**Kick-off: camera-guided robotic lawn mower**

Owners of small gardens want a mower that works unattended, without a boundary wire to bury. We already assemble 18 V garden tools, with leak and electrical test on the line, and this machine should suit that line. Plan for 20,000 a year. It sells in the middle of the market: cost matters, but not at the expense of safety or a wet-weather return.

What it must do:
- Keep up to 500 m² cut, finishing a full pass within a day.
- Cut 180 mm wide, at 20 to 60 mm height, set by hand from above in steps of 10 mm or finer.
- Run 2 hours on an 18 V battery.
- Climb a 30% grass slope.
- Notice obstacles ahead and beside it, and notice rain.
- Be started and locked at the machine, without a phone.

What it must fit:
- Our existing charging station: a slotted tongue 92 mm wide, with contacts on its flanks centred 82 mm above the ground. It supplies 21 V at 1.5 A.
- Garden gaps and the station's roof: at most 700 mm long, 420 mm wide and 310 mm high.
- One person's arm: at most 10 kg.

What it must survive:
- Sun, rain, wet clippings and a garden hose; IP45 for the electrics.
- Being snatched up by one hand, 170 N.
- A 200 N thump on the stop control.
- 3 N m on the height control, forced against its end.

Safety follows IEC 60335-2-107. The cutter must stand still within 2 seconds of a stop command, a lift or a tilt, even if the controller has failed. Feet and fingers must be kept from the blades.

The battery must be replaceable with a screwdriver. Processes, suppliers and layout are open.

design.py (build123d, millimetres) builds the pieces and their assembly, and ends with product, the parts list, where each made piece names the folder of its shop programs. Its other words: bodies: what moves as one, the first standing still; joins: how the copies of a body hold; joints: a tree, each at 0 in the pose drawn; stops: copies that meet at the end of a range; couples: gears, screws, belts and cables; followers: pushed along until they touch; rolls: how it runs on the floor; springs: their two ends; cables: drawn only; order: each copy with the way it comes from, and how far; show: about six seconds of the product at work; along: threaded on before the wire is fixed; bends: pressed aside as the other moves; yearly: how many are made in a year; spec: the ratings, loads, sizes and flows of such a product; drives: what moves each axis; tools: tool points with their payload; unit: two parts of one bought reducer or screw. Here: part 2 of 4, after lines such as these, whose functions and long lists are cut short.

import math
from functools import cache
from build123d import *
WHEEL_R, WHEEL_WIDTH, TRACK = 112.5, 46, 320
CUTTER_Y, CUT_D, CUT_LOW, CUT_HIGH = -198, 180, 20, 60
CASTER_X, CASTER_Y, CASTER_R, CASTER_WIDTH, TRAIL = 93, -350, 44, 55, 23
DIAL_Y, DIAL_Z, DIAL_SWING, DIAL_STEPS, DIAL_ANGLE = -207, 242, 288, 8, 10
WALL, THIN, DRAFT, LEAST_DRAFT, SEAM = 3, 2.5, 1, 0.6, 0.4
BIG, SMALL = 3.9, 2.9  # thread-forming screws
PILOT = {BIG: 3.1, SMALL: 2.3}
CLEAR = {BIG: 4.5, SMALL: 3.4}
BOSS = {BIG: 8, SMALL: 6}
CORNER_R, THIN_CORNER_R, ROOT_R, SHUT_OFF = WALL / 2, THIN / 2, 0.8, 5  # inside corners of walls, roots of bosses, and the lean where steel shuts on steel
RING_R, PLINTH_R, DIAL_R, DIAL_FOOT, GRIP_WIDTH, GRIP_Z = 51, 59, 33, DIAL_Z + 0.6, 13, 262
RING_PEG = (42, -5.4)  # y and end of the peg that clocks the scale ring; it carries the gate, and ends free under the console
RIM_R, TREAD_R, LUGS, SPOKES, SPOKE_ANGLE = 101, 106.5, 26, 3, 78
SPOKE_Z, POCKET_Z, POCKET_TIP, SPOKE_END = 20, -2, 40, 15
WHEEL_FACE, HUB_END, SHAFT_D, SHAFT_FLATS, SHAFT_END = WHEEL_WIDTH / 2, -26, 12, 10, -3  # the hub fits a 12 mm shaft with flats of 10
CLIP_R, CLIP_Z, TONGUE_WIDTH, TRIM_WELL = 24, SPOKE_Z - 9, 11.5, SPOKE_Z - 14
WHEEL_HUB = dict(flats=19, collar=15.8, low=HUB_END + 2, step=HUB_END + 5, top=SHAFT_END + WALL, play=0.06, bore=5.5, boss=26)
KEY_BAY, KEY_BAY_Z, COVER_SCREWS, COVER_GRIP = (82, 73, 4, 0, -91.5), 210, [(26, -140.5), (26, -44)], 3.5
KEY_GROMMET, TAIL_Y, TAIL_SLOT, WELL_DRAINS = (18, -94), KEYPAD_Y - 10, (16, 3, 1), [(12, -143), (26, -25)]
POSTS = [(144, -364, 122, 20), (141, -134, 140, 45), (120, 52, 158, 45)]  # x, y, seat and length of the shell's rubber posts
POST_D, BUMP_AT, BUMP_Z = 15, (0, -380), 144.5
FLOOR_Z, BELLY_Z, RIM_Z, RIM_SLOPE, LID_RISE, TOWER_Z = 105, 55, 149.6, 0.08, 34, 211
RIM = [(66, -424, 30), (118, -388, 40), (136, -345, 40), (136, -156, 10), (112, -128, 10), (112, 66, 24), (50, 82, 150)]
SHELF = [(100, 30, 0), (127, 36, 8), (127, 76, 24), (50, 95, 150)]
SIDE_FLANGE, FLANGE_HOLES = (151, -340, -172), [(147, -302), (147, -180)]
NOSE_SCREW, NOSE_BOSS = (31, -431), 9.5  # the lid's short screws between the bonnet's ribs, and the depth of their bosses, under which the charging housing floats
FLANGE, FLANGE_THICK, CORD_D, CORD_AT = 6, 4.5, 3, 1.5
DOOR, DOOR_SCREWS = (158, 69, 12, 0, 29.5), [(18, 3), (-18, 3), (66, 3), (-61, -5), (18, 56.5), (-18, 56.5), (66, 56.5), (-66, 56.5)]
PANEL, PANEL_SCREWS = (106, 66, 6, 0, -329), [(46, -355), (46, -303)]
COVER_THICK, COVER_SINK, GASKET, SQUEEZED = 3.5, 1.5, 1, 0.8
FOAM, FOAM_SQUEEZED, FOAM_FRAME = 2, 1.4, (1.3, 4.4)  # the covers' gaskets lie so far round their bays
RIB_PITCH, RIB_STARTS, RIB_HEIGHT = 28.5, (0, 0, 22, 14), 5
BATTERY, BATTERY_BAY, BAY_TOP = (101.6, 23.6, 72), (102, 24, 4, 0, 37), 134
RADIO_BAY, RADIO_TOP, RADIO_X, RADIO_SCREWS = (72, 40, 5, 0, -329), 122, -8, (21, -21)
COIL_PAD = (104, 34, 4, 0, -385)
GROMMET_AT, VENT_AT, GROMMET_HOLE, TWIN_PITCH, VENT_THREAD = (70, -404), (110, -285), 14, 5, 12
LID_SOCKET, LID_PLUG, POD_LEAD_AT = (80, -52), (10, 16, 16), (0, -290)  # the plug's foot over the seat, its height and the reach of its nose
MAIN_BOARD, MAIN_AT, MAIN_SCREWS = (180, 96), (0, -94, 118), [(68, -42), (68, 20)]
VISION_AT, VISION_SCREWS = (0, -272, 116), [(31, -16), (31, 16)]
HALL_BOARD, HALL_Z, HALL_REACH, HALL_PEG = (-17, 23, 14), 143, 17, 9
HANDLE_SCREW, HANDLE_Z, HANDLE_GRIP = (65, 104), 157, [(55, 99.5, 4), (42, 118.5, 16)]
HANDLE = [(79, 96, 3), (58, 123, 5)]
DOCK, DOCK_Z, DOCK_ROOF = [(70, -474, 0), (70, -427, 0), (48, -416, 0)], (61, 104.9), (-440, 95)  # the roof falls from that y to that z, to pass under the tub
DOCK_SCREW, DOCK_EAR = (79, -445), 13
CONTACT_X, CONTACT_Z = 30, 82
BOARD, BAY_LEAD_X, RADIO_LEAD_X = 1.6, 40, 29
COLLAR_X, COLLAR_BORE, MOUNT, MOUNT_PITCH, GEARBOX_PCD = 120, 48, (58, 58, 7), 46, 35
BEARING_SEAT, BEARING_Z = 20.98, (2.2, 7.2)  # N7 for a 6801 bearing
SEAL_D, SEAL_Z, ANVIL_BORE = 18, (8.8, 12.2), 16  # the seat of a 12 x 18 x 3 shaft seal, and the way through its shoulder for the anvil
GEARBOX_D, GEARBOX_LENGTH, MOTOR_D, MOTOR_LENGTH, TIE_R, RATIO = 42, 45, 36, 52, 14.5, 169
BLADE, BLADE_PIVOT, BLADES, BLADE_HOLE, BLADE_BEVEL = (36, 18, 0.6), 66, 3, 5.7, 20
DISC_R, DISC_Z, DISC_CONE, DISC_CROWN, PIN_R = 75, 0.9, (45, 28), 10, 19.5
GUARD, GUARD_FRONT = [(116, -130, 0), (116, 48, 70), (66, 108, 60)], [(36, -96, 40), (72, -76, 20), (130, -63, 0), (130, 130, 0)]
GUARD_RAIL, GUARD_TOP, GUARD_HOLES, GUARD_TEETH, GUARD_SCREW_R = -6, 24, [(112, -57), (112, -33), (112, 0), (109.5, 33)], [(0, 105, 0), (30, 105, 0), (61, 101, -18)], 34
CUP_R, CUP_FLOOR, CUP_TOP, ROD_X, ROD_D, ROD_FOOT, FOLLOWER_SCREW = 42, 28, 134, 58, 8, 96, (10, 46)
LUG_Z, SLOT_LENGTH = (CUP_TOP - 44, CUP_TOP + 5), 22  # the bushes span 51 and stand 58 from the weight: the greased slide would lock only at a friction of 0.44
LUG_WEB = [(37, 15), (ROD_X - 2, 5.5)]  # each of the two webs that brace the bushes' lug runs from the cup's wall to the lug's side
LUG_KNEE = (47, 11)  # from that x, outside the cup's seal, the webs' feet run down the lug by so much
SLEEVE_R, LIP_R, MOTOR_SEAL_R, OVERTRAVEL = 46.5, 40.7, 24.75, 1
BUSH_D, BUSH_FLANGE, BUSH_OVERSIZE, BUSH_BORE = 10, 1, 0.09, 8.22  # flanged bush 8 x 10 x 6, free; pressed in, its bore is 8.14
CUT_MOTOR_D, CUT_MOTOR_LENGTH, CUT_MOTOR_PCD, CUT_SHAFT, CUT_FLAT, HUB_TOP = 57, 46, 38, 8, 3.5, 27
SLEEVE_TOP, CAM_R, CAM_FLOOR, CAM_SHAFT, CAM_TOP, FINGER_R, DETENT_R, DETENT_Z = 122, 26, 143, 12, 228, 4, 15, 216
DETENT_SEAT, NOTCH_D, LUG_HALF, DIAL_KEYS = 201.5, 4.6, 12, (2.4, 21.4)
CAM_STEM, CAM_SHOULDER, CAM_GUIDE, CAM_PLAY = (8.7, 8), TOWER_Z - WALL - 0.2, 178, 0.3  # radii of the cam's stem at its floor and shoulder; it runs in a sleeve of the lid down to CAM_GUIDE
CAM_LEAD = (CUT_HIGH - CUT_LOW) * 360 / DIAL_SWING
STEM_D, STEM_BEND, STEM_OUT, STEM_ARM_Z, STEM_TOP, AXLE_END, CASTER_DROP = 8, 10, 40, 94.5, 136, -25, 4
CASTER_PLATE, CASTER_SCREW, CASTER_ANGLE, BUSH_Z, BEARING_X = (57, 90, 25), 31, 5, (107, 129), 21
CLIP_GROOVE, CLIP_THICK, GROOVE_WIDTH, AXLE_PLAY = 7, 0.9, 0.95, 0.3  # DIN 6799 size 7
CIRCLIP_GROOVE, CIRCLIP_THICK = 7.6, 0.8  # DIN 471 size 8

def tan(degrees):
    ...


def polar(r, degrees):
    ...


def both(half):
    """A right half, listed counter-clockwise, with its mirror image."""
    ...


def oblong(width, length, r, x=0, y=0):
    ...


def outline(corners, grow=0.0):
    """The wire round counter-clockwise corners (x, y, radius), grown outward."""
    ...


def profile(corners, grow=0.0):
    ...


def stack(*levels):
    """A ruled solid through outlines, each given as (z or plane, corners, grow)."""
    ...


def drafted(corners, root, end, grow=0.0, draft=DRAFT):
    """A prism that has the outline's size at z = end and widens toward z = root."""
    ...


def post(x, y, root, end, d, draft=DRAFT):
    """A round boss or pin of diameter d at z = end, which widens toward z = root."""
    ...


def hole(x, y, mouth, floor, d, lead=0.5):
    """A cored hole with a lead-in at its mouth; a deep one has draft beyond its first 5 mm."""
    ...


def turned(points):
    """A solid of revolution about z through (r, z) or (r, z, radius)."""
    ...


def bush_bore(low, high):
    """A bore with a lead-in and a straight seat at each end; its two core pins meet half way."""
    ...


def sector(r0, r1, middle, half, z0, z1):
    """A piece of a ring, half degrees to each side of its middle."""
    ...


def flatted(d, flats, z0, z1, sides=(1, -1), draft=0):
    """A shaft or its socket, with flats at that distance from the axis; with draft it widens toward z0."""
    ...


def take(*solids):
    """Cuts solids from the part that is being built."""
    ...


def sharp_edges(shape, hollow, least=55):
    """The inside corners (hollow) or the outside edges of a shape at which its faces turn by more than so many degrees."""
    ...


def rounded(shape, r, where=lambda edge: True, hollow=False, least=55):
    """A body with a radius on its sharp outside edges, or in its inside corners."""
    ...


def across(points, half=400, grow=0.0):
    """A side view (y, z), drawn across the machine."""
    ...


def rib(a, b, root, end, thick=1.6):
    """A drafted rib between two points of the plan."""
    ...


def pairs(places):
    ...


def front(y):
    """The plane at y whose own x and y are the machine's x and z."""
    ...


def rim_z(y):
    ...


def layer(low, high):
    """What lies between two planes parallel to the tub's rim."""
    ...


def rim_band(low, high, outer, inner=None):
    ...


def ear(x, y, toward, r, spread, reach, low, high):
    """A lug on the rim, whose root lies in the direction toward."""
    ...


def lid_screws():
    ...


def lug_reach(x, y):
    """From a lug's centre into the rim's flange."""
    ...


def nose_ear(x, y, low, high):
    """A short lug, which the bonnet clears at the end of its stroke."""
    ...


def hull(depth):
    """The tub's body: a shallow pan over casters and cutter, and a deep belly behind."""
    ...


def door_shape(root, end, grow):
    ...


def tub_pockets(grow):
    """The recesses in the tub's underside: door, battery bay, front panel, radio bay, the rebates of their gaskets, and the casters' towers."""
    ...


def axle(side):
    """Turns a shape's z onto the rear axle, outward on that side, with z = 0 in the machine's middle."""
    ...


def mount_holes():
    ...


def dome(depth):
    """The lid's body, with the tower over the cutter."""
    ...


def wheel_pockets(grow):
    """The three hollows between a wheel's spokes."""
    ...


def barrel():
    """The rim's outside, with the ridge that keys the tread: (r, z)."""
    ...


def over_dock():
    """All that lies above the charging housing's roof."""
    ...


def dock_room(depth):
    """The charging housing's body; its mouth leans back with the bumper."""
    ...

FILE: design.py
def make_scale_ring():
    """The ticks of the cutting height: a long one for each notch of the dial."""
    step = DIAL_SWING / DIAL_STEPS
    with BuildPart() as ring:
        with BuildSketch():
            Circle(RING_R)
            Circle(DIAL_R - 4, mode=Mode.SUBTRACT)
        extrude(amount=-2)
        add(post(0, RING_PEG[0], -1, RING_PEG[1], 3))
        with BuildSketch():
            with PolarLocations(RING_R - 8, DIAL_STEPS + 1, DIAL_ANGLE - 90, DIAL_SWING + step):
                Rectangle(11, 1.6)
            with PolarLocations(RING_R - 11, DIAL_STEPS, DIAL_ANGLE - 90 + step / 2, DIAL_SWING):
                Rectangle(5, 1.2)
        extrude(amount=-0.4, mode=Mode.SUBTRACT)
    return ring.part


def dial_body(depth):
    foot, r = DIAL_FOOT, DIAL_R
    brim, top, least = Vector(r - 0.1 - depth, foot + 3.5 - depth / 2), Vector(r - 5 - depth / 2, foot + 7.5 - depth), depth + CORNER_R
    cone = turned([(0, foot - depth), (r - depth, foot - depth), (brim.X, brim.Y), tuple(2 * top - brim)[:2], (0, 2 * top.Y - brim.Y)])
    side = across([(0.5 - r, foot - 5), (r - 0.5, foot - 5), (r - 3, GRIP_Z, 4), (6 - r, GRIP_Z, max(3, least)), (1.5 - r, GRIP_Z - 4, max(2, least))], grow=-depth)
    bar = drafted(oblong(GRIP_WIDTH, 80, 0), foot - depth, GRIP_Z + 1, -depth - 0.5, 2)
    crown = drafted(oblong(2 * r + 4, 2 * r + 4, 0), foot - 5, top.Y, draft=0)
    if depth:
        return rounded(crown & cone, THIN_CORNER_R, lambda e: e.center().Z > foot, least=30).fuse(rounded(bar & side, THIN_CORNER_R, lambda e: e.center().Z > top.Y))
    return (rounded(crown.fuse(bar), THIN_CORNER_R, hollow=True) & cone).fuse(bar & side)


def make_dial():
    """The height dial with its grip bar; two keys of the detent wheel lie in the slits of its hub, which a spring ring draws tight."""
    hub = post(0, 0, GRIP_Z, DETENT_Z + WALL, 22).cut(post(0, 0, CAM_TOP, GRIP_Z + 1, 14.2, LEAST_DRAFT))
    with BuildPart() as dial:
        add(dial_body(0))
        take(dial_body(THIN))
        add(hub & dial_body(1.2).fuse(post(0, 0, DIAL_FOOT, DETENT_Z, 30, 0)))
        fillet(sharp_edges(dial.part, True).filter_by(lambda e: e.center().Z > DIAL_FOOT and abs(e.center().Y) < 12), ROOT_R)
        take(flatted(18, 7.5, DETENT_Z, CAM_TOP + WALL, (1,), LEAST_DRAFT), hole(0, 0, DETENT_Z + WALL, CAM_TOP, 14.6, 0.8))
        take(drafted(oblong(DIAL_KEYS[0] + 0.06, 30, 0), DETENT_Z + WALL - 0.1, CAM_TOP + 2, draft=LEAST_DRAFT))
        take(drafted([(0, -24), (3, -18), (-3, -18)], GRIP_Z + 1, GRIP_Z - 0.4, draft=0))  # pointer
    return dial.part


def make_handle():
    """The finger pocket under the tail."""
    with BuildPart() as handle:
        add(drafted(both(HANDLE), HANDLE_Z, HANDLE_Z - WALL, draft=0))
        add(drafted(both(HANDLE_GRIP), HANDLE_Z - 1, HANDLE_Z + 24, 1.2, 3))
        fillet(sharp_edges(handle.part, True), ROOT_R)
        fillet(handle.edges().group_by(Axis.Z)[-1], THIN_CORNER_R + THIN)
        take(rounded(drafted(both(HANDLE_GRIP), HANDLE_Z - 4, HANDLE_Z + 24 - THIN, -1.2, 3), THIN_CORNER_R, lambda e: e.center().Z > HANDLE_Z))
        with BuildSketch(Plane.XY.offset(HANDLE_Z)):
            with Locations(*pairs([HANDLE_SCREW])):
                Circle(CLEAR[BIG] / 2)
        extrude(amount=-WALL, mode=Mode.SUBTRACT)
    return handle.part


# ---------------------------------------------------------------- Chassis
def rib_places():
    return [(side * k * RIB_PITCH, start) for k, start in enumerate(RIB_STARTS) for side in ((1, -1) if k else (1,))]


def skid(x, start, end, top):
    """One of the seven ribs under the tail, ramped at its front."""
    ramp = across([(start - 8, BELLY_Z + 0.5), (start + 6, BELLY_Z - RIB_HEIGHT), (130, BELLY_Z - RIB_HEIGHT), (130, 200), (start - 8, 200)])
    return drafted(oblong(2, end - start + 10, 0.8, x, (start + end - 10) / 2), top, BELLY_Z - RIB_HEIGHT - 1, draft=0.6) & ramp


def collar():
    """The ring on the tub's side that takes a drive unit, with a boss on a neck for each of its four screws."""
    with BuildPart() as ring:
        with BuildSketch(Plane.XY.offset(COLLAR_X)):
            Circle(COLLAR_BORE / 2 + 3.2 + THIN_CORNER_R)
            with GridLocations(MOUNT_PITCH, MOUNT_PITCH, 2, 2):
                Circle((BOSS[BIG] + 1) / 2 + THIN_CORNER_R)
            offset(amount=-THIN_CORNER_R)
        extrude(amount=-11, taper=-DRAFT)
    return ring.part


def make_tub():
    """The sealed tub that carries casters, cutter, drives, battery and boards."""
    seat_door, seat_panel = BELLY_Z + COVER_THICK, FLOOR_Z + COVER_THICK
    casters = pairs([(CASTER_X, CASTER_Y + dy) for dy in (CASTER_SCREW, -CASTER_SCREW)])
    blind = [*[(x, y, seat_door) for x, y in DOOR_SCREWS], *[(x, y, seat_panel) for x, y in pairs(PANEL_SCREWS)], *[(x, y, FLOOR_Z) for x, y in casters]]
    boards = [*[(MAIN_AT[0] + x, MAIN_AT[1] + y, MAIN_AT[2]) for x, y in pairs(MAIN_SCREWS)], *[(x, VISION_AT[1] + y, VISION_AT[2]) for x, y in pairs(VISION_SCREWS)],
              *pairs([(CASTER_X - HALL_REACH, CASTER_Y, HALL_Z)])]
    rods, rod_top, radio = pairs([(ROD_X, CUTTER_Y)]), CUT_LOW + LUG_Z[0] - BUSH_FLANGE, [(RADIO_X + x, RADIO_BAY[4]) for x in RADIO_SCREWS]
    nose = [(x, y, rim_z(y)) for x, y in pairs([NOSE_SCREW])]
    with BuildPart() as room:
        add(hull(WALL))
        fillet(sharp_edges(room.part, False, 30).filter_by(lambda e: e.center().Z < RIM_Z), CORNER_R)
        add(drafted(oblong(*COIL_PAD), FLOOR_Z + 4, FLOOR_Z - 1.5, -WALL))
        take(*tub_pockets(WALL))
        fillet(sharp_edges(room.part, False).filter_by(lambda e: e.center().Z < RIM_Z), THIN_CORNER_R)
        take(*[post(x, y, z - 2, z + 14.5, BOSS[BIG]) for x, y, z in blind], *[post(x, y, BELLY_Z, z, BOSS[SMALL], 0.6) for x, y, z in boards],
             *[post(x, y, FLOOR_Z, rod_top, 15) for x, y in rods], *[post(x, y, RADIO_TOP, RADIO_TOP + 11, BOSS[SMALL]) for x, y in radio],
             turned([(0, FLOOR_Z), (SLEEVE_R + 0.3, FLOOR_Z), (SLEEVE_R, SLEEVE_TOP - 0.6), (SLEEVE_R - 0.6, SLEEVE_TOP), (0, SLEEVE_TOP)]).translate((0, CUTTER_Y, 0)))
        fillet(sharp_edges(room.part, False).filter_by(lambda e: e.is_closed and e.center().Z < 120), ROOT_R)
        take(*[rib((side * (ROD_X + 10), CUTTER_Y), (side * 134, CUTTER_Y), FLOOR_Z, SLEEVE_TOP) for side in (1, -1)],
             *[rib((side * (CASTER_X - HALL_REACH), CASTER_Y), (side * (CASTER_X - 12), CASTER_Y), FLOOR_Z, HALL_Z - 0.5, BOSS[SMALL] - 0.4) for side in (1, -1)],
             *[rib((side * 40, y), (side * 134, y), FLOOR_Z, FLOOR_Z + 11) for side in (1, -1) for y in (-236, -162)],
             *[post(side * (CASTER_X - HALL_REACH + HALL_PEG), CASTER_Y, HALL_Z - 1, HALL_Z + 2.5, 2) for side in (1, -1)])
    with BuildPart() as tub:
        add([hull(0), rim_band(-FLANGE_THICK, 0, FLANGE), drafted(both(SHELF), 100, 200, draft=0) & layer(-FLANGE_THICK, 0)])
        take(layer(0, 100))
        add([drafted(oblong(*COIL_PAD), FLOOR_Z + 1, FLOOR_Z - 4.5), *[post(x, y, FLOOR_Z + 1, ROD_FOOT - WALL, 13.5) for x, y in rods]])
        fillet(sharp_edges(tub.part, True), CORNER_R)
        add([rib((x, COIL_PAD[4] - 15), (x, COIL_PAD[4] - 29), FLOOR_Z + 1, FLOOR_Z - 5.5) for x in (-37, -22, -7.5, 7.5, 22, 37)])
        add(stack(*[(z, both([(w / 2, y, 150), (w, y + 4), (w, back)]), 0) for z, w, y, back in ((BELLY_Z + 0.5, 80, -20, -6), (BELLY_Z - 1.5, 72, -14.5, -8))]))  # a ramp shields the door's edge
        # on the rim: the lid's lugs and the seats of the shell's posts
        add([ear(x, y, toward, 6.5, 8 * (y < -160), lug_reach(x, y), -FLANGE_THICK, 0) for x, y, toward in lid_screws()])
        add([post(x, y, rim_z(y) - 1, rim_z(y) - 15.5, BOSS[BIG] + 1) for x, y, _ in lid_screws()])
        add([rib(Vector(x, y) + polar(3.5, toward + fan), Vector(x, y) + polar(1.3 * lug_reach(x, y) + 3.5, toward + fan), rim_z(y) - 2, max(rim_z(y) - 12, FLOOR_Z + 1))
             for x, y, toward in lid_screws() if y < -160 for fan in (40, -40)])
        add([shape for x, y, z in nose for shape in (nose_ear(x, y, -FLANGE_THICK, 0), post(x, y, z - 1, z - NOSE_BOSS, BOSS[BIG] + 1),
                                                     rib((x, y + 3), (x, RIM[0][1] + WALL), z - 2, z - NOSE_BOSS + 1))])
        add([ear(x, y, 90 + math.copysign(turn, x), 8, 3, reach, -FLANGE_THICK, 0) for place, turn, reach in zip(POSTS, (67, 125), (14, 19)) for x, y, *_ in pairs([place])])
        add([post(x, y, z - 2, z - deep, POST_D) for place, deep in zip(POSTS, (8, 18)) for x, y, z, _ in pairs([place])] + [post(x, y, z - 7, z - 9.5, 10) for x, y, z, _ in pairs(POSTS[2:])])
        add([rib((math.copysign(111, x), y + 3), (x - math.copysign(6, x), y + 1), z - 3, z - 17, 2.5) for x, y, z, _ in pairs(POSTS[1:2])])
        add([skid(x, start, 84 - abs(x) / 7, 154) for x, start in rib_places()])
        take(layer(0, 100))
        add([post(x, y, z - 3, z, POST_D, 0) for x, y, z, _ in pairs(POSTS[:2])])
        add(drafted(both(RIM), FLOOR_Z + 7, HALL_Z + 7, -10))
        # collars of the drive units
        add([axle(side) * collar() for side in (1, -1)])
        fillet(sharp_edges(tub.part, True).filter_by(lambda e: abs(e.center().X) > 105 and math.hypot(e.center().Y, e.center().Z - WHEEL_R) < 38 and e.center().Z < 142), ROOT_R)
        take(room.part.cut(layer(40, 100)))
        take(*tub_pockets(0), rim_band(-2.3, 1, CORD_AT + 1.9, CORD_AT - 1.9))
        take(door_shape(BELLY_Z - 9, BELLY_Z, 0.3), drafted(oblong(20, 8, 1, 0, PANEL[4] - PANEL[1] / 2 - 1.5), FLOOR_Z - 1, FLOOR_Z + 1.2))  # a notch to prise the panel out
        for side in (1, -1):
            take(*[axle(side) * s for s in (post(0, 0, COLLAR_X + 1, 104, COLLAR_BORE + 0.2, 0.6), *[hole(x, y, COLLAR_X, COLLAR_X - 10.3, PILOT[BIG]) for x, y in mount_holes()])])
        # the cutter's sleeve, the guide rods' seats, and the screw holes
        take(post(0, CUTTER_Y, FLOOR_Z - 1, SLEEVE_TOP + 0.1, 2 * (SLEEVE_R - THIN), LEAST_DRAFT))
        seat = ROD_D / 2 - 0.03
        take(*[turned([(0, ROD_FOOT), (seat, ROD_FOOT), (seat, rod_top - 0.5), (seat + 0.6, rod_top + 0.1), (0, rod_top + 0.1)]).translate((x, y, 0)) for x, y in rods])
        take(*[hole(x, y, z, z + 12, PILOT[BIG]) for x, y, z in blind], *[hole(x, y, z, z - min(z - 107.2, 26) * (y < -100) - 26 * (y > -100), PILOT[SMALL]) for x, y, z in boards],
             *[hole(x, y, rim_z(y) + 0.3, rim_z(y) - 13.3, PILOT[BIG]) for x, y, _ in lid_screws()], *[hole(x, y, RADIO_TOP, RADIO_TOP + 9, PILOT[SMALL]) for x, y in radio],
             *[hole(x, y, z + 0.3, z - NOSE_BOSS - 1, PILOT[BIG]) for x, y, z in nose])
        take(*[post(x, y, z + 1, z - 12, CLEAR[BIG], 0) for x, y, z, _ in pairs(POSTS)], *[post(x, y, z - 19, z - 4, 9.6) for x, y, z, _ in pairs(POSTS[:2])],
             *[post(x, y, FLOOR_Z - 1, FLOOR_Z + 9, 3.2) for x, y in pairs([(CASTER_X - HALL_REACH, CASTER_Y)])],  # the Hall boards' bosses are cored, under the caster mounts
             post(*GROMMET_AT, FLOOR_Z - 1, FLOOR_Z + 4, GROMMET_HOLE, 0), post(*VENT_AT, FLOOR_Z - 1, FLOOR_Z + 4, VENT_THREAD + 0.4, 0),
             post(BAY_LEAD_X, BATTERY_BAY[4], BAY_TOP - 1, BAY_TOP + 4, 17, 0), post(RADIO_LEAD_X, RADIO_BAY[4], RADIO_TOP - 1, RADIO_TOP + 4, 9, 0))
    return tub.part


def socket_seat():
    return round(rim_z(LID_SOCKET[1]) + LID_RISE + 1.5)


def lid_pads(grow):
    """Level seats for the two sockets in the sloping roof."""
    return [post(x, y, socket_seat() - 6, socket_seat() - grow, 30 - 2 * grow, 10) for x, y in pairs([LID_SOCKET])]


def cam_stem(z):
    """The radius of the height cam's tapered stem."""
    low, high = CAM_STEM
    return high + (low - high) * (CAM_SHOULDER - z) / (CAM_SHOULDER - CAM_FLOOR - WALL)


def make_lid():
    """Closes the tub, steadies the guide rods, and carries the height cam in a long sleeve, its detent, the handle and the sockets of the shell's leads"""
    rods, rod_stop, ceiling = pairs([(ROD_X, CUTTER_Y)]), CUT_HIGH + OVERTRAVEL + LUG_Z[1] + BUSH_FLANGE, TOWER_Z - WALL
    ball, journal = (0, DIAL_Y - DETENT_R), DETENT_Z - 0.3
    bump, (edge, y0, y1) = (BUMP_AT[0] - HALL_REACH, BUMP_AT[1]), SIDE_FLANGE
    screws = lid_screws() + pairs([NOSE_SCREW])
    bore, mouth_r = (cam_stem(z) + CAM_PLAY / 2 for z in (ceiling, CAM_GUIDE))
    with BuildPart() as room:
        add([dome(WALL), *lid_pads(WALL)])
        take(*[post(x, y, TOWER_Z, rod_stop, 13.5) for x, y in rods], *[rib((x + math.copysign(5, x), y), (x + math.copysign(12, x), y), TOWER_Z, rod_stop + 1, 3) for x, y in rods],
             post(*ball, TOWER_Z, DETENT_SEAT - THIN, 10.4), post(*bump, 160, BUMP_Z, BOSS[SMALL]), post(bump[0] + HALL_PEG, bump[1], 160, BUMP_Z, 4),
             post(bump[0] + HALL_PEG, bump[1], BUMP_Z + 1, BUMP_Z - 2.5, 2), post(0, DIAL_Y, TOWER_Z, CAM_GUIDE, 21, LEAST_DRAFT))
        fillet(sharp_edges(room.part, False).filter_by(lambda e: e.center().Z > BUMP_Z + 1 and e.center().Z > rim_z(e.center().Y)), ROOT_R)
        take(*[rib((-150, y), (150, y), rim_z(y) + LID_RISE, rim_z(y) + LID_RISE - 12) for y in (-312, -266, -112, -30, 12)])
    with BuildPart() as lid:
        add([dome(0), rim_band(0, WALL, FLANGE)])
        fillet(sharp_edges(lid.part, True).filter_by(lambda e: e.center().Z > rim_z(e.center().Y) + 1), CORNER_R)
        add([*lid_pads(0), drafted(oblong(2 * edge, y1 - y0, 3, 0, (y0 + y1) / 2), 90, 200, draft=0) & layer(0, WALL)])
        add([ear(x, y, toward, 6, 8 * (y < -160), lug_reach(x, y), 0, WALL) for x, y, toward in lid_screws()] + [nose_ear(x, y, 0, WALL) for x, y in pairs([NOSE_SCREW])])
        add([ear(x, y, 90 + math.copysign(90, x), 7, 3, 9, 0, WALL) for x, y, *_ in pairs(POSTS[2:])] + [ear(x, y, 270, 7, 0, 26, 0, WALL) for x, y in pairs([HANDLE_SCREW])])
        take(layer(-100, 0))
        add([post(x, y, rim_z(y) + 1, rim_z(y) + WALL + 0.6, 9) for x, y, *_ in screws] + [post(x, y, z - 2.5, z, 13, 0) for x, y, z, _ in pairs(POSTS[2:])])
        add([post(x, y, HANDLE_Z + 2, HANDLE_Z + 14, BOSS[BIG] + 1) for x, y in pairs([HANDLE_SCREW])] + [post(x, y, HANDLE_Z + 2, HANDLE_Z, 11) for x, y in pairs([HANDLE_SCREW])])
        add([rib((x, y - 3), (x, y - 32), HANDLE_Z + 1.5, HANDLE_Z + 13, 2.4) for x, y in pairs([HANDLE_SCREW])])
        add([post(0, DIAL_Y, TOWER_Z - 1, journal, 19), post(*ball, TOWER_Z - 1, journal - 0.2, 10.4),
             rib((0, DIAL_Y - 8), (0, DIAL_Y - 11), TOWER_Z - 1, journal - 1, 4), post(*bump, BUMP_Z + 7, BUMP_Z + 12, BOSS[SMALL] + 1),
             sector(23, 26.5, 90, 180 - DIAL_SWING / 2 - LUG_HALF, TOWER_Z - 1, DETENT_Z + WALL).translate((0, DIAL_Y, 0))])
        fillet(sharp_edges(lid.part, True).filter_by(lambda e: abs(abs(e.center().X) - HANDLE_SCREW[0]) < 5 and e.center().Y > 70 and e.center().Z > HANDLE_Z + 1), ROOT_R)
        take(room.part)
        take(turned([(0, CAM_GUIDE), (mouth_r + 0.5, CAM_GUIDE), (mouth_r, CAM_GUIDE + 0.5), (bore, ceiling), (0, ceiling)]).translate((0, DIAL_Y, 0)))
        take(post(0, DIAL_Y, ceiling - 1, journal, CAM_SHAFT + CAM_PLAY, LEAST_DRAFT), hole(0, DIAL_Y, journal, journal - 2, CAM_SHAFT + 2.5, 0.3), hole(*ball, journal, DETENT_SEAT, 6.3, 0.3),
             hole(0, DIAL_Y, ceiling, ceiling + 0.7, CAM_SHAFT + 0.2, 0.6), *[post(x, y, rim_z(y) + 4, rim_z(y) - 1, 3, 0) for x, y in pairs(FLANGE_HOLES)],
             *[hole(x, y, rod_stop, ceiling + 0.2, ROD_D + 0.35, 1) for x, y in rods], hole(*bump, BUMP_Z, BUMP_Z + 9.5, PILOT[SMALL]))
        take(*[post(x, y, rim_z(y) + 5, rim_z(y) - 1, CLEAR[BIG], 0) for x, y, *_ in screws + pairs(POSTS[2:])],
             *[hole(x, y, HANDLE_Z, HANDLE_Z + 11.5, PILOT[BIG]) for x, y in pairs([HANDLE_SCREW])],
             *[post(x, y, socket_seat() + 1, socket_seat() - 5, VENT_THREAD + 0.4, 0) for x, y in pairs([LID_SOCKET])])
    return lid.part


def counterbores(places):
    with BuildPart() as bores:
        with Locations(*places):
            Cylinder(CLEAR[BIG] / 2, 2 * COVER_THICK + 2)
            Cylinder(4.6, 2 * COVER_SINK)
    return bores.part


def make_battery_door():
    with BuildPart() as door:
        add(door_shape(0, COVER_THICK, -0.1))
        add([skid(x, start + 4, DOOR[4] + DOOR[1] / 2 - 0.4, BELLY_Z + 1).translate((0, 0, -BELLY_Z)) for x, start in rib_places() if abs(x) < DOOR[0] / 2])
        take(counterbores(DOOR_SCREWS))
    return door.part


def make_front_panel():
    """Closes the radio bay; its face has shallow flutes."""
    with BuildPart() as panel:
        add(drafted(oblong(*PANEL), 0, COVER_THICK, -0.1))
        with BuildSketch():
            with Locations((0, PANEL[4])):
                with GridLocations(33, 0, 3, 1):
                    RectangleRounded(16, 52, 2)
            with Locations((0, PANEL[4] - 26)):
                Rectangle(76, 2)
        extrude(amount=0.6, mode=Mode.SUBTRACT)
        take(counterbores(pairs(PANEL_SCREWS)))
    return panel.part


def foam_frame(bay):
    """Closed-cell EPDM in a rebate round a bay; the cover is screwed down on the tub itself"""
    with BuildPart() as gasket:
        with BuildSketch():
            add(profile(oblong(*bay), FOAM_FRAME[1]))
            add(profile(oblong(*bay), FOAM_FRAME[0]), mode=Mode.SUBTRACT)
        extrude(amount=FOAM)
    return gasket.part


def make_door_gasket():
    return foam_frame(BATTERY_BAY)


def make_panel_gasket():
    return foam_frame(RADIO_BAY)


def make_cover_gasket():
    return foam_frame(KEY_BAY)


def make_duct_gasket():
    """Closed-cell foam between the key plate's duct and the floor of the well, adhesive below"""
    with BuildPart() as gasket:
        with BuildSketch():
            add(profile(oblong(*TAIL_SLOT), 3.5))
            add(profile(oblong(*TAIL_SLOT)), mode=Mode.SUBTRACT)
        extrude(amount=FOAM)
    return gasket.part


def make_drive_gasket():
    with BuildPart() as gasket:
        with BuildSketch():
            Circle(COLLAR_BORE / 2 + 3.6)
            Circle(COLLAR_BORE / 2 + 0.1, mode=Mode.SUBTRACT)
        extrude(amount=GASKET)
    return gasket.part


def contact_seat():
    return DOCK[2][1] - 12


def tab_slots():
    """Through the housing's back, for the contacts' tabs."""
    c = CONTACT
    return [stack(*[(front(DOCK[2][1] + dy), oblong(c["thick"] + 0.8, c["tab_width"] + 0.3, 0, x, z), grow) for dy, grow in ((-4, 0.1), (1, 0))])
            for x, z in pairs([(CONTACT_X - c["hole"], CONTACT_Z)])]


def dock_drains():
    return [drafted(oblong(14, 3, 0.8, x, y), DOCK_Z[0] - 1, DOCK_Z[0] + 3.2, draft=0) for x, y in pairs([(23, DOCK[2][1] - 6.5)])]


def dock_cores():
    """The screw holes in the housing's ears."""
    return [hole(x, y, DOCK_Z[1], DOCK_Z[1] - 11, PILOT[BIG]) for x, y in pairs([DOCK_SCREW])]

def make_charging_housing():
    """The pocket behind the bumper's opening, which floats with it. Its divider centres the nose on the station's slotted tongue, and its underside is ribbed."""
    (low, high), (half, mouth, _), back = DOCK_Z, DOCK[0], DOCK[2][1]
    root, seat = 1 - back, -contact_seat()
    with BuildPart() as pocket:
        add(dock_room(THIN))
        end = pocket.faces().sort_by(Axis.Y)[-1].bounding_box()
        divider = extrude(Plane.XY.offset(low) * profile(both([(1.1, -464), (1.6, back - 1)])), high - low, (0, 0, 1), mode=Mode.PRIVATE)
        take(divider & across([(back - 1, low + 1), (back - 1, high - 1), (-457, high - 1), (-457, 99), (-464, 92), (-464, low + 1)]))
        fillet(sharp_edges(pocket.part, False).filter_by(lambda e: abs(e.center().X) < 2 and e.center().Y > mouth and e.length > 3), 1)
        add(across([(mouth - 9, low), (end.max.Y, end.min.Z, CORNER_R), (end.max.Y, end.max.Z, CORNER_R), (DOCK_ROOF[0], high), (mouth - 9, high)], grow=0.03), mode=Mode.INTERSECT)
    with BuildPart() as housing:
        add(dock_room(0))
        add(drafted(both([(18, mouth - 0.6, 300), (half - 0.7, mouth + 2), (half - 0.7, mouth + 8)]), low + 2.2, low, draft=0))
        for x, y in pairs([DOCK_SCREW]):
            add([drafted(oblong(DOCK_EAR + 7, DOCK_EAR, DOCK_EAR / 2 - 0.1, x - math.copysign(3.5, x), y), high, high - THIN, draft=0).cut(over_dock()),
                 post(x, y, high - 1, high - 13, BOSS[BIG] + 0.5)])
        fillet(sharp_edges(housing.part, True).filter_by(lambda e: abs(e.center().X) > half - 1 and e.center().Z > high - 14), ROOT_R)
        add([rib((x - math.copysign(3, x), y), (math.copysign(half - 1.5, x), y), high - 1, high - 12) for x, y in pairs([DOCK_SCREW])])
        add([rib((x, mouth + 3), (x, back - 1.5 - 10.5 * (abs(x) > 60)), low + 1, low - 3) for x in (-68, -42, 0, 42, 68)] + [rib((-42, y), (42, y), low + 1, low - 2.5) for y in (-458, -448)]
            + [rib((-47, back - 2), (47, back - 2), low + 1, low - 3.2)] + [rib((side * 42, -446), (side * 68, -446), low + 1, low - 0.8, 1.2) for side in (1, -1)]
            + [rib((side * 46, back - 2.1), (side * 68, DOCK[1][1] - 1.7), low + 1, low - 2.8) for side in (1, -1)])
        take(pocket.part)
        for x, z in pairs([(CONTACT_X, CONTACT_Z)]):  # each contact lies on a boss and a rib, over which its foot bends
            out = math.copysign(CONTACT["rib"], x)
            add([front(0) * shape for shape in (post(x, z, root, seat, BOSS[SMALL] + 0.5), drafted(oblong(2, CONTACT["width"], 0.5, x + out, z), root, seat),
                                                drafted(oblong(CONTACT["rib"], 2, 0, x + out / 2, z), root, seat - 0.5))])
        fillet(sharp_edges(housing.part, True).filter_by(lambda e: abs(e.center().Y - back + THIN) < 0.1 and abs(e.center().Z - CONTACT_Z) < 11 and 10 < abs(e.center().X) < 42), ROOT_R)
        take(*[front(0) * hole(x, z, seat, -back + 2, PILOT[SMALL]) for x, z in pairs([(CONTACT_X, CONTACT_Z)])], *tab_slots(), *dock_cores())
        take(*dock_drains(), *[drafted(oblong(10, 4.5, 0.8, x, y), low - 1, low + 0.8, draft=0) for x, y in pairs([(28, -466), (28, -453)])])
    return housing.part


# The tab is a 4.8 x 0.5 quick-connect; runs and bends follow from its end to the leaf's tip
CONTACT = dict(thick=0.5, width=20, radius=1.5, hole=7, rib=7.5, tab_width=4.8, runs=(20, 27, 5, 24, 16), bends=(-90, 90, 22, -67))


def make_charging_contact():
    """An upright leaf, which the flank of the station's 92 mm tongue bends out by 5 mm with 6 N and wipes for 25; the housing's wall stops it at 8.
    Its foot lies on z = 0 with the screw hole at the origin, and the leaf stands along z."""
    c, t = CONTACT, CONTACT["thick"]
    corners, heading = [Vector(-c["hole"], t / 2 - c["runs"][0])], 90
    for run, bend in zip(c["runs"], (0, *c["bends"])):
        heading += bend
        corners.append(corners[-1] + polar(run, heading))
    with BuildPart() as contact:
        with BuildSketch(Plane.XZ):
            with BuildLine():
                FilletPolyline(*corners, radius=c["radius"] + t / 2)
            trace(line_width=t)
        extrude(amount=c["width"] / 2, both=True)
        with Locations(*[(c["radius"] + t + 1 - c["hole"], side * (c["width"] + c["tab_width"]) / 2, 0) for side in (1, -1)]):
            Box(10, c["width"], 3 * c["runs"][0], align=(Align.MAX, Align.CENTER, Align.CENTER), mode=Mode.SUBTRACT)
        take(post(0, 0, -1, 2, CLEAR[SMALL], 0))
    return contact.part


# ---------------------------------------------------------------- Drives
def make_drive_mount():
    """Holds a gearmotor, its outer bearing and its shaft seal, and closes the tub's collar; the seats fit a 6801 bearing and a 12 x 18 x 3 seal.
    The seal goes in last, from outside: until then a tube reaches the bearing's inner ring, and backs it while the shaft is pressed in."""
    spigot, seat, (front_face, shoulder), end = COLLAR_BORE / 2, BEARING_SEAT / 2, BEARING_Z, SEAL_Z[1]
    with BuildPart() as mount:
        with BuildSketch():
            RectangleRounded(*MOUNT)
        extrude(amount=WALL)
        add(turned([(GEARBOX_D / 2 + 0.4, -5), (spigot - 0.6, -5), (spigot - 0.1, -4.4), (spigot, 1), (GEARBOX_D / 2 + 0.3, 1)]))
        add([post(x, y, 1, -SQUEEZED, 8) for x, y in mount_holes()])  # these feet set the gasket's squeeze
        add(turned([(0, 1), (13.4, 1), (13.2, 9.4), (11.2, end), (0, end)]))
        take(turned([(0, -1), (11.05, -1), (11.05, front_face - 0.5), (seat, front_face), (seat, shoulder), (9.3, shoulder), (9, shoulder + 0.4), (ANVIL_BORE / 2, shoulder + 0.4),
                     (ANVIL_BORE / 2, end), (0, end)]), hole(0, 0, end, SEAL_Z[0], SEAL_D, 0.4))
        with BuildSketch():
            with GridLocations(MOUNT_PITCH, MOUNT_PITCH, 2, 2):
                Circle(CLEAR[BIG] / 2)
            with PolarLocations(GEARBOX_PCD / 2, 4):
                Circle(1.7)
        extrude(amount=WALL, both=True, mode=Mode.SUBTRACT)
    return mount.part


def hub_outline():
    return [(*polar(WHEEL_HUB["flats"] / math.sqrt(3), 60 * k), 1) for k in range(6)]


def wheel_hub_body():
    """A hexagon, behind which the rim's plastic hooks, and a round collar."""
    h = WHEEL_HUB
    return drafted(hub_outline(), h["step"], h["top"], draft=0).fuse(post(0, 0, h["low"], h["step"], h["collar"], 0))


def make_wheel_hub():
    """Lies in the rim and takes the gearbox's shaft in a parallel socket; the axle screw clamps its floor on the shaft's end"""
    h, r = WHEEL_HUB, (SHAFT_D + WHEEL_HUB["play"]) / 2
    with BuildPart() as hub:
        add(wheel_hub_body())
        take(flatted(2 * r, (SHAFT_FLATS + h["play"]) / 2, h["low"] - 1, SHAFT_END), post(0, 0, h["top"] + 1, SHAFT_END - 1, h["bore"], 0),
             turned([(0, h["low"] - 0.1), (r + 0.7, h["low"] - 0.1), (r + 0.2, h["low"] + 0.4), (0, h["low"] + 0.4)]))
    return hub.part


def make_wheel_rim():
    """The green wheel: a barrel, three hollow spokes between closed pockets, and a boss that is moulded round the hub."""
    bore = turned([(0, -WHEEL_FACE), (RIM_R - 2.5, -WHEEL_FACE), (RIM_R - 3, POCKET_Z), (RIM_R - 2.5, WHEEL_FACE), (0, WHEEL_FACE)])
    well, h = TRIM_WELL, WHEEL_HUB
    boss = post(0, 0, well, h["low"], h["boss"], LEAST_DRAFT)
    with BuildPart() as room:
        add(post(0, 0, -WHEEL_FACE, SPOKE_Z - THIN, 2 * (RIM_R - 3.3)))
        take(*wheel_pockets(THIN), post(0, 0, 30, well - THIN, 2 * (CLIP_R + 0.2 + THIN)), boss)
        take(*[rib((8, 0), (RIM_R, 0), SPOKE_Z, -8, 1.8).rotate(Axis.Z, 360 / SPOKES * k) for k in range(SPOKES)])
        fillet(sharp_edges(room.part, False).filter_by(lambda e: e.center().Z > 1 - WHEEL_FACE and e.length > 4), CORNER_R)
    with BuildPart() as rim:
        add(turned([(0, 1 - WHEEL_FACE), *barrel(), (RIM_R - 2.2, WHEEL_FACE - 1), (RIM_R - 2.4, SPOKE_Z), (0, SPOKE_Z)]))
        add(boss)
        take(room.part)
        take(*[rounded(pocket & bore, ROOT_R, lambda e: e.center().Z < SPOKE_Z) for pocket in wheel_pockets(0)])
        take(rounded(hole(0, 0, SPOKE_Z, well, 2 * (CLIP_R + 0.2), 0.8), THIN_CORNER_R, lambda e: e.center().Z < well + 1), post(0, 0, well + 1, h["top"], h["flats"] - 1), wheel_hub_body())
        take(*clip_windows())
    return rim.part


def clip_windows():
    """Openings from behind, whose edges the trim's barbs catch; their sides lean, since the core shuts on the cavity there."""
    low, inner, outer = TRIM_WELL - 4, CLIP_R - 2.1, CLIP_R + 4
    ring = turned([(inner - (CLIP_Z - low) * tan(SHUT_OFF), low), (outer, low), (outer, CLIP_Z), (inner, CLIP_Z)])
    window = ring & drafted(oblong(20, TONGUE_WIDTH + 2, 0, CLIP_R), low - 1, CLIP_Z + 1, draft=SHUT_OFF)
    return [window.rotate(Axis.Z, 360 / SPOKES * (k + 0.5)) for k in range(SPOKES)]


def make_tread():
    """Soft tread, moulded over the rim, with two staggered rows of lugs."""
    def lug(side):
        return Solid.make_loft([Plane.XY.offset(side * z) * outline([(TREAD_R - 2, -root), (tip, -end), (tip, end), (TREAD_R - 2, root)])
                                for z, tip, root, end in ((0, WHEEL_R, 3.6, 2), (WHEEL_FACE - 4, WHEEL_R - 0.2, 3.3, 1.7), (WHEEL_FACE, TREAD_R + 1.5, 3.2, 2.2))], ruled=True)

    with BuildPart() as tread:
        add(turned([(RIM_R, -WHEEL_FACE), (TREAD_R, -WHEEL_FACE), (TREAD_R + 0.4, 0), (TREAD_R, WHEEL_FACE), (RIM_R, WHEEL_FACE), *barrel()[::-1]]))
        for side in (1, -1):
            with PolarLocations(0, LUGS, (side < 0) * 180 / LUGS):
                add(lug(side))
    return tread.part


def make_wheel_trim():
    """The grey three-armed cover, which hides the axle screw; its barbs are ramped both ways, so that it can be prised off."""
    top = WHEEL_FACE - 0.3
    with BuildPart() as trim:
        add(post(0, 0, SPOKE_Z, top, 2 * (RIM_R - 3.2), 5))
        take(*wheel_pockets(1.8))
        tongue = [(CLIP_R - 1.3, CLIP_Z - 4), (CLIP_R - 0.3, CLIP_Z - 4), (CLIP_R + 0.6, CLIP_Z - 1.1), (CLIP_R + 0.6, CLIP_Z - 0.5),
                  (CLIP_R + 0.1, CLIP_Z), (CLIP_R + 0.1, SPOKE_Z + 1), (CLIP_R - 1.5, SPOKE_Z + 1)]
        with PolarLocations(0, SPOKES, 180 / SPOKES):
            add(Solid.revolve(Plane.XZ * profile(tongue), 40, Axis.Z).rotate(Axis.Z, -20) & drafted(oblong(20, TONGUE_WIDTH, 0, CLIP_R), SPOKE_Z + 2, TRIM_WELL))
    return trim.part


# ---------------------------------------------------------------- Casters; the origin is on the ground under the swivel
def stem_path():
    return [(0, 0, STEM_TOP), (0, 0, STEM_ARM_Z), (STEM_OUT, 0, STEM_ARM_Z), (STEM_OUT, TRAIL, CASTER_R), (AXLE_END, TRAIL, CASTER_R)]


def swivel_grooves():
    """Where the two grooves of the upright begin: the lower clip bears the load, the upper one ends the drop."""
    return BUSH_Z[0] - CLIP_THICK, BUSH_Z[1] + CASTER_DROP


def axle_grooves():
    return BEARING_X + AXLE_PLAY, -BEARING_X - AXLE_PLAY - GROOVE_WIDTH


def make_caster_stem():
    """Three E-clips go on from the side; the circlip at the axle's end goes on endwise, into the wheel's recess."""
    grooves = [turned([(d / 2, 0), (STEM_D, 0), (STEM_D, GROOVE_WIDTH), (d / 2, GROOVE_WIDTH)]) for d in (CLIP_GROOVE, CIRCLIP_GROOVE)]
    with BuildPart() as stem:
        with BuildLine():
            FilletPolyline(*stem_path(), radius=STEM_BEND)
        with BuildSketch(Plane.XY.offset(STEM_TOP)):
            Circle(STEM_D / 2)
        sweep()
        chamfer([e for f in stem.faces().filter_by(GeomType.PLANE) for e in f.edges()], 0.5)
        take(*[Pos(0, 0, z) * grooves[0] for z in swivel_grooves()], *[Pos(x, TRAIL, CASTER_R) * Rot(0, 90, 0) * groove for x, groove in zip(axle_grooves(), grooves)])
    return stem.part


def make_caster_mount():
    low, high = BUSH_Z[0] + BUSH_FLANGE, BUSH_Z[1] - BUSH_FLANGE
    with BuildPart() as mount:
        with BuildSketch(Plane.XY.offset(FLOOR_Z)):
            RectangleRounded(*CASTER_PLATE)
        extrude(amount=-WALL)
        chamfer(mount.faces().sort_by(Axis.Z)[0].edges(), 1)
        add(turned([(0, FLOOR_Z - 1), (11.1, FLOOR_Z - 1), (11, low + 2), (10.4, low + THIN), (7.9, low + THIN), (7.6, high), (0, high)]))
        take(post(0, 0, FLOOR_Z - 4, low, 16.8, 2.5), bush_bore(low, high))
        with Locations(*[(0, y, FLOOR_Z - WALL) for y in (CASTER_SCREW, -CASTER_SCREW)]):
            Cylinder(CLEAR[BIG] / 2, 2 * WALL + 1, mode=Mode.SUBTRACT)
            Cylinder(6, 1.6, mode=Mode.SUBTRACT)
    return mount.part


def make_caster_half():
    """Half of a caster wheel, with the seat of a 608 bearing; two are welded rim to rim and hub to hub."""
    side, seat = CASTER_WIDTH / 2, BEARING_X - 7
    with BuildPart() as half:
        with BuildSketch(Plane.XZ):
            add(profile([(9, 0), (11.6, 0), (12, seat - 2.5), (13.5, seat - 2), (13.7, side - 5), (16, side - 2.5), (CASTER_R - 5.5, side - 2.5, 6.5), (CASTER_R - 2.8, 9, 60), (CASTER_R - 2.5, 0),
                         (CASTER_R - 0.3, 0), (CASTER_R, 0.4), (CASTER_R - 0.3, 9, 60), (CASTER_R - 3.3, side, 9), (15, side), (11.4, side - 4), (11.3, BEARING_X + 0.5), (11.035, BEARING_X),
                         (10.965, seat), (9.2, seat)]))
        revolve(axis=Axis.Z)
        inner = CASTER_R - THIN
        add(sector(inner, inner + 1, 0, 85, -1.4, 0.2))  # a tongue round one half of the rim lies in the other half's step
        take(sector(inner - 1, inner + 1.1, 180, 87, -1, 1.5))
    return half.part


# ---------------------------------------------------------------- Cutter; the origin is on its axis, level with the blades' underside
def blade_places():
    return [polar(BLADE_PIVOT, 360 / BLADES * k - 90) for k in range(BLADES)]


def pin_places():
    return [polar(PIN_R, 180 + 120 * k) for k in range(3)]


def make_blade():
    """The pivot is at the origin and the tip toward +x; both long edges are ground."""
    length, width, thick = BLADE
    tip, bevel = CUT_D / 2 - BLADE_PIVOT, thick / tan(BLADE_BEVEL)
    with BuildPart() as blade:
        with BuildSketch(Plane.YZ.offset(tip)):
            Polygon((-width / 2, 0), (width / 2, 0), (width / 2 - bevel, thick), (bevel - width / 2, thick), align=None)
        extrude(amount=-length)
        Cylinder(BLADE_HOLE / 2, 4, mode=Mode.SUBTRACT)
    return blade.part


BLADE_SCREW = dict(head=8.4, head_height=2.4, shoulder=5.5, shoulder_height=1.1, thread=4, length=6.4, neck=3.1, relief=1.1, socket=2.5, socket_depth=1.6)


def make_blade_screw():
    """A shoulder screw: the origin is on the shoulder's face, and the thread points to -z."""
    s = BLADE_SCREW
    under, top = s["shoulder_height"], s["shoulder_height"] + s["head_height"]
    with BuildPart() as screw:
        with BuildSketch(Plane.XZ):
            Polygon((0, -s["length"]), (1.4, -s["length"]), (2, 0.6 - s["length"]), (2, -s["relief"] - 0.2), (s["neck"] / 2, -s["relief"]), (s["neck"] / 2, 0), (s["shoulder"] / 2, 0), (s["shoulder"] / 2, under), (s["head"] / 2, under),
                    (s["head"] / 2, top - 0.9), (s["head"] / 2 - 1.2, top), (0, top), align=None)
        revolve(axis=Axis.Z)
        with BuildSketch(Plane.XY.offset(top)):
            RegularPolygon(s["socket"] / 2, 6, major_radius=False)
        extrude(amount=-s["socket_depth"], mode=Mode.SUBTRACT)
    return screw.part


def make_cutting_disc():
    outer, inner = DISC_CONE
    with BuildPart() as disc:
        with BuildSketch(Plane.XZ):
            Polygon((7.1, DISC_CROWN), (inner, DISC_CROWN), (outer, DISC_Z), (DISC_R - 1, DISC_Z), (DISC_R, DISC_Z + 1), (DISC_R - 0.15, DISC_Z + 7), (DISC_R - 2.2, DISC_Z + 7),
                    (DISC_R - 2.4, DISC_Z + WALL), (outer + 0.8, DISC_Z + WALL), (inner + 0.8, DISC_CROWN + WALL), (7.1, DISC_CROWN + WALL), align=None)
        revolve(axis=Axis.Z)
        add([post(x, y, DISC_Z + 1, DISC_Z + 9.5, 10) for x, y in blade_places()])
        with PolarLocations(0, BLADES, -90):
            add(rib((BLADE_PIVOT + 4, 0), (DISC_R - 1.5, 0), DISC_Z + 1, DISC_Z + 6.5, 3))
        with BuildSketch(Plane.XY.offset(DISC_Z)):  # shallow pockets beside each blade, where clippings don't pack under it
            with PolarLocations(0, BLADES, -90):
                for side in (1, -1):
                    add(profile([(55, side * 10), (59, side * 20), (60.5, side * 19), (60.5, side * 10)][::-side]))
                    add(profile([(62.5, side * 10), (62.5, side * 17), (68.5, side * 17), (69.5, side * 10)][::-side]))
                    add(profile([(62.5, side * 19), (62.5, side * 27), (65.5, side * 31), (68.2, side * 19)][::-side]))
        extrude(amount=0.8, mode=Mode.SUBTRACT)
        with BuildSketch():
            with PolarLocations(BLADE_PIVOT + 1, BLADES, 90):
                Circle(4)
            with Locations(*pin_places()):
                Circle(2.1)
        extrude(amount=20, mode=Mode.SUBTRACT)
        take(*[hole(x, y, DISC_Z, DISC_Z + 7.5, 5, 0.2) for x, y in blade_places()])
    return disc.part


HUB = dict(pilot=14, flange=48, neck=18, low=DISC_CROWN, seat=DISC_CROWN + WALL, top=DISC_CROWN + WALL + 6, set_screw=23, edge=0.5)


def make_disc_hub():
    """Held by a set screw on the flat of the motor's shaft, it centres the disc and drives it by three spring pins; the disc's washer seats on its pilot."""
    h, e = HUB, HUB["edge"]
    with BuildPart() as hub:
        with BuildSketch(Plane.XZ):
            Polygon((0, h["low"]), (h["pilot"] / 2 - e, h["low"]), (h["pilot"] / 2, h["low"] + e), (h["pilot"] / 2, h["seat"]), (h["flange"] / 2 - e, h["seat"]), (h["flange"] / 2, h["seat"] + e),
                    (h["flange"] / 2, h["top"] - e), (h["flange"] / 2 - e, h["top"]), (h["neck"] / 2, h["top"]), (h["neck"] / 2, HUB_TOP - e), (h["neck"] / 2 - e, HUB_TOP), (0, HUB_TOP), align=None)
        revolve(axis=Axis.Z)
        Cylinder(CUT_SHAFT / 2, 60, mode=Mode.SUBTRACT)
        with BuildSketch(Plane.YZ):
            with Locations((0, h["set_screw"])):
                Circle(2)  # M4
        extrude(amount=h["neck"], mode=Mode.SUBTRACT)
        with Locations(*pin_places()):
            Cylinder(2, 60, mode=Mode.SUBTRACT)
    return hub.part


def guard_body(depth):
    return stack((GUARD_RAIL + WALL - 4 * depth / WALL, both(GUARD), -6 - 1.3 * depth / WALL), (GUARD_TOP - depth, both(GUARD), -19.5 - depth / 2))


def guard_screws():
    return [polar(GUARD_SCREW_R, 90 + 120 * k) for k in range(3)]


def make_blade_guard():
    """A tray over the disc, open in front, with a drilled rail along each side and five teeth behind; the rail lies 6 under the blades.
    It goes on over the fitted hub, whose flange then runs in its collar."""
    teeth = [(side * x, y, side * turn) for x, y, turn in GUARD_TEETH for side in ((1, -1) if x else (1,))]
    with BuildPart() as guard:
        add([guard_body(0), drafted(both(GUARD), GUARD_RAIL, GUARD_RAIL + WALL, draft=0)])
        take(rounded(guard_body(WALL), CORNER_R, lambda e: e.center().Z > GUARD_RAIL + WALL))
        fillet(sharp_edges(guard.part, True), CORNER_R)
        add(drafted(both(GUARD_FRONT), GUARD_RAIL - 1, 30, draft=0.6), mode=Mode.INTERSECT)
        add([Pos(x, y) * Rot(0, 0, turn) * drafted(oblong(9.6, 9.6, 1), GUARD_RAIL + WALL, GUARD_RAIL - 5) for x, y, turn in teeth])
        take(*[Pos(x, y) * Rot(0, 0, turn) * drafted(oblong(4.4, 4.4, 0.6), GUARD_RAIL - 6, GUARD_RAIL) for x, y, turn in teeth])
        add([post(x, y, GUARD_TOP - 1, CUP_FLOOR, 9) for x, y in guard_screws()])
        add(turned([(CUP_R - 0.6, GUARD_TOP - 1), (CUP_R + 1.6, GUARD_TOP - 1), (CUP_R + 1.4, CUP_FLOOR + 3), (CUP_R - 0.1, CUP_FLOOR + 3), (CUP_R - 0.5, CUP_FLOOR + 2.4)]))
        add(post(0, 0, GUARD_TOP - 1, HUB["seat"] + 2.5, HUB["flange"] + 7))
        fillet(sharp_edges(guard.part, True).filter_by(lambda e: e.is_closed and e.length > 100), ROOT_R)
        take(post(0, 0, HUB["seat"], GUARD_TOP, HUB["flange"] + 2))
        with BuildSketch(Plane.XY.offset(GUARD_RAIL)):
            with Locations(*guard_screws()):
                Circle(CLEAR[BIG] / 2)
            with Locations(*pairs(GUARD_HOLES)):
                Circle(1.9)
        extrude(amount=CUP_FLOOR - GUARD_RAIL, mode=Mode.SUBTRACT)
    return guard.part


def make_motor_cup():
    """Holds the cutting motor on an O-ring and hangs on the cam by its follower. It slides on one rod in two bushes; the other, in a slot, keeps it from turning"""
    ears, low, lug = pairs([FOLLOWER_SCREW]), CUP_TOP - SLOT_LENGTH, BUSH_D + 2 * THIN
    slot, floor = oblong(ROD_D + 1.4, ROD_D + 0.25, 4, -ROD_X), CUP_FLOOR + WALL
    foot, (knee, drop) = SLEEVE_TOP + 4 - CUT_LOW, LUG_KNEE
    web_side = stack(*[(front(y), [(0, foot), (knee, foot), (ROD_X, foot - drop), (ROD_X, CUP_TOP), (0, CUP_TOP)], 0) for y in (-CUP_R, CUP_R)])
    with BuildPart() as room:
        add(post(0, 0, CUP_TOP + 1, CUP_FLOOR + WALL, 2 * (CUP_R - 0.9 - THIN), 0.52))
        take(*[post(*polar(GUARD_SCREW_R + 0.8, 90 + 120 * k), CUP_FLOOR, CUP_FLOOR + 12, BOSS[BIG] + 1.6) for k in range(3)])
        fillet(sharp_edges(room.part, False).filter_by(lambda e: e.center().Z < CUP_TOP), THIN_CORNER_R)
    with BuildPart() as cup:
        add(post(0, 0, CUP_TOP, CUP_FLOOR, 2 * (CUP_R - 0.95), 0.52))
        chamfer(cup.edges().sort_by(Axis.Z)[0], 1)
        with BuildSketch(Plane.XY.offset(CUP_TOP)):
            Circle(CUP_R + 4)
            SlotCenterToCenter(2 * ROD_X, lug + 3)
            add(profile([(x, -y) for x, y in LUG_WEB] + LUG_WEB[::-1], WALL))
            with Locations((0, FOLLOWER_SCREW[1] - 3)):
                RectangleRounded(2 * FOLLOWER_SCREW[0] + 10, 22, 4.9)
        extrude(amount=-WALL)
        add([*[post(x, 0, CUP_TOP - 1, end, lug, LEAST_DRAFT) for x, end in ((ROD_X, LUG_Z[0]), (ROD_X, LUG_Z[1]), (-ROD_X, low))],
             *[post(x, y, CUP_TOP - 1, CUP_TOP - 12, BOSS[SMALL] + 1) for x, y in ears],
             *[rib(*[(x, side * y) for x, y in LUG_WEB], CUP_TOP - 1, foot - drop, THIN) & web_side for side in (1, -1)],
             rib((1.5 - CUP_R, 0), (6.5 - ROD_X, 0), CUP_TOP - 1, low + 1, 2.4)])
        fillet(sharp_edges(cup.part, True).filter_by(lambda e: e.center().Z < CUP_TOP - WALL + 0.1 and e.center().Y < CUP_R and e.length > 3), ROOT_R)
        add([post(*polar(CUP_R + 0.6, 45 + side * 6.4), CUP_TOP - 1, CUP_TOP + 10, 3.5) for side in (1, -1)])  # the motor's cable is tied in this fork
        take(room.part)
        take(bush_bore(*LUG_Z).translate((ROD_X, 0, 0)),
             stack((low - 0.5, slot, 1.1), (low + 0.5, slot, 0.11), (low + SLOT_LENGTH / 2, slot, 0), (CUP_TOP - 0.5, slot, 0.11), (CUP_TOP + 0.5, slot, 1.1)))
        take(turned([(MOTOR_SEAL_R + dr, floor + dz) for dr, dz in ((-1.05, -1.15), (1.05, -1.15), (1.05, 1), (-1.05, 1))]))
        take(*[hole(x, y, CUP_TOP, CUP_TOP - 10, PILOT[SMALL]) for x, y in ears],
             *[hole(x, y, CUP_FLOOR, CUP_FLOOR + 10, PILOT[BIG]) for x, y in guard_screws()])
        with BuildSketch(Plane.XY.offset(CUP_FLOOR)):
            Circle(11.05)
            with PolarLocations(CUT_MOTOR_PCD / 2, 4, 45):
                Circle(2.25)
        extrude(amount=WALL, mode=Mode.SUBTRACT)
    return cup.part


def make_cup_seal():
    """A boot, tied round the tub's sleeve. Its thin lip drags on the cup with under 2 N, so that the cutter's 10 N of weight keep it on the cam"""
    bore, root = SLEEVE_R - 0.5, SLEEVE_R - 3.5
    with BuildPart() as seal:
        with BuildSketch(Plane.XZ):
            Polygon((bore, 0), (bore + 0.1, -6.5), (bore + 0.6, -7), (bore + 2.1, -7), (bore + 2, 1.5), (root - 0.1, 1.5), (LIP_R, -4.2), (LIP_R + 0.85, -4.5), (root + 0.3, 0), align=None)
        revolve(axis=Axis.Z)
    return seal.part


def make_cam_follower():
    """A finger that reaches in from the cup's rim and rests on the cam"""
    x, y = FOLLOWER_SCREW
    tip = DIAL_Y - CUTTER_Y + CAM_R - 6
    with BuildPart() as follower:
        with BuildSketch():
            with Locations((0, y + 1)):
                RectangleRounded(2 * x + 10, 14, 4)
            with Locations(*pairs([FOLLOWER_SCREW])):
                Circle(CLEAR[SMALL] / 2, mode=Mode.SUBTRACT)
        extrude(amount=FINGER_R)
        with BuildSketch(front(y + 7)):
            with Locations((0, FINGER_R)):
                Circle(FINGER_R)
            Polygon((FINGER_R, FINGER_R), (FINGER_R - 0.15, 11), (0.15 - FINGER_R, 11), (-FINGER_R, FINGER_R), align=None)
        extrude(amount=y + 7 - tip)
        take(drafted(oblong(3, y - tip + 2, 1, 0, (y + tip) / 2 + 3.5), 12, WALL))
    return follower.part


def make_height_cam():
    """A cup with a helical lip on a shaft: 288 degrees of the dial lift the cutter by 40. It goes in with the lid, turned to its low stop,
    where a notch lets the follower's finger through; a 30 degree flank picks the finger up"""
    span, finger, notch, rest = DIAL_SWING + 15, 90 - DIAL_ANGLE, FINGER_R + 0.6, CUT_LOW + CUP_TOP
    slope = math.atan(CAM_LEAD / (2 * math.pi * (CAM_R - WALL + 0.3)))
    low = rest + FINGER_R - FINGER_R / math.cos(slope)
    with BuildPart() as ramp:
        with BuildLine() as path:
            Helix(CAM_LEAD, CAM_LEAD * span / 360, CAM_R, (0, 0, low), lefthand=True)
        with BuildSketch(Plane.XZ):
            with Locations((CAM_R, low)):
                Rectangle(12, 56, align=(Align.CENTER, Align.MAX))
        sweep(path=path.line, is_frenet=True)
    with BuildPart() as cam:
        add(turned([(CAM_R - WALL - 0.1, CAM_FLOOR + 1), (CAM_R + 0.5, CAM_FLOOR + 1), (CAM_R - 0.1, 200), (CAM_R - WALL + 0.5, 200)]) & ramp.part.rotate(Axis.Z, finger))
        take(drafted([(0, 0), polar(40, finger), polar(40, finger - span)], 201, CAM_FLOOR, 0.1, LEAST_DRAFT))
        flank = across([(-14, rest + 0.3 + (14 - notch) * tan(30)), (0, rest + 0.3 - notch * tan(30)), (0, rest + 12), (-14, rest + 12)], 6)
        take(flank.translate((CAM_R - 2, 0, 0)).rotate(Axis.Z, finger))
        with BuildSketch(Plane.XZ):
            Polygon((5.8, CAM_FLOOR), (CAM_R + 0.8, CAM_FLOOR), (CAM_R + 0.75, CAM_FLOOR + WALL), (CAM_STEM[0], CAM_FLOOR + WALL), (CAM_STEM[1], CAM_SHOULDER), (CAM_SHAFT / 2 + 0.08, CAM_SHOULDER),
                    (CAM_SHAFT / 2, DETENT_Z), (0, DETENT_Z), (0, DETENT_Z - 2), (3.2, DETENT_Z - 2), (3.3, CAM_SHOULDER - 2.5), (5.1, CAM_SHOULDER - 3.5), align=None)
        revolve(axis=Axis.Z)
        fillet(sharp_edges(cam.part, True).filter_by(lambda e: e.center().Z < CAM_FLOOR + WALL + 0.1 and e.length > 20 and (e @ 0.5 - Vector(0, 0, e.center().Z)).length < CAM_R - 1), CORNER_R)
        add(flatted(CAM_SHAFT - 0.3, 4.7, DETENT_Z - 0.5, CAM_TOP, draft=LEAST_DRAFT))
        take(hole(0, 0, CAM_TOP, CAM_TOP - 11.5, PILOT[BIG]), drafted(oblong(14, 2 * notch, 1, CAM_R), rest + 3, CAM_FLOOR, draft=LEAST_DRAFT).rotate(Axis.Z, finger))
    return cam.part
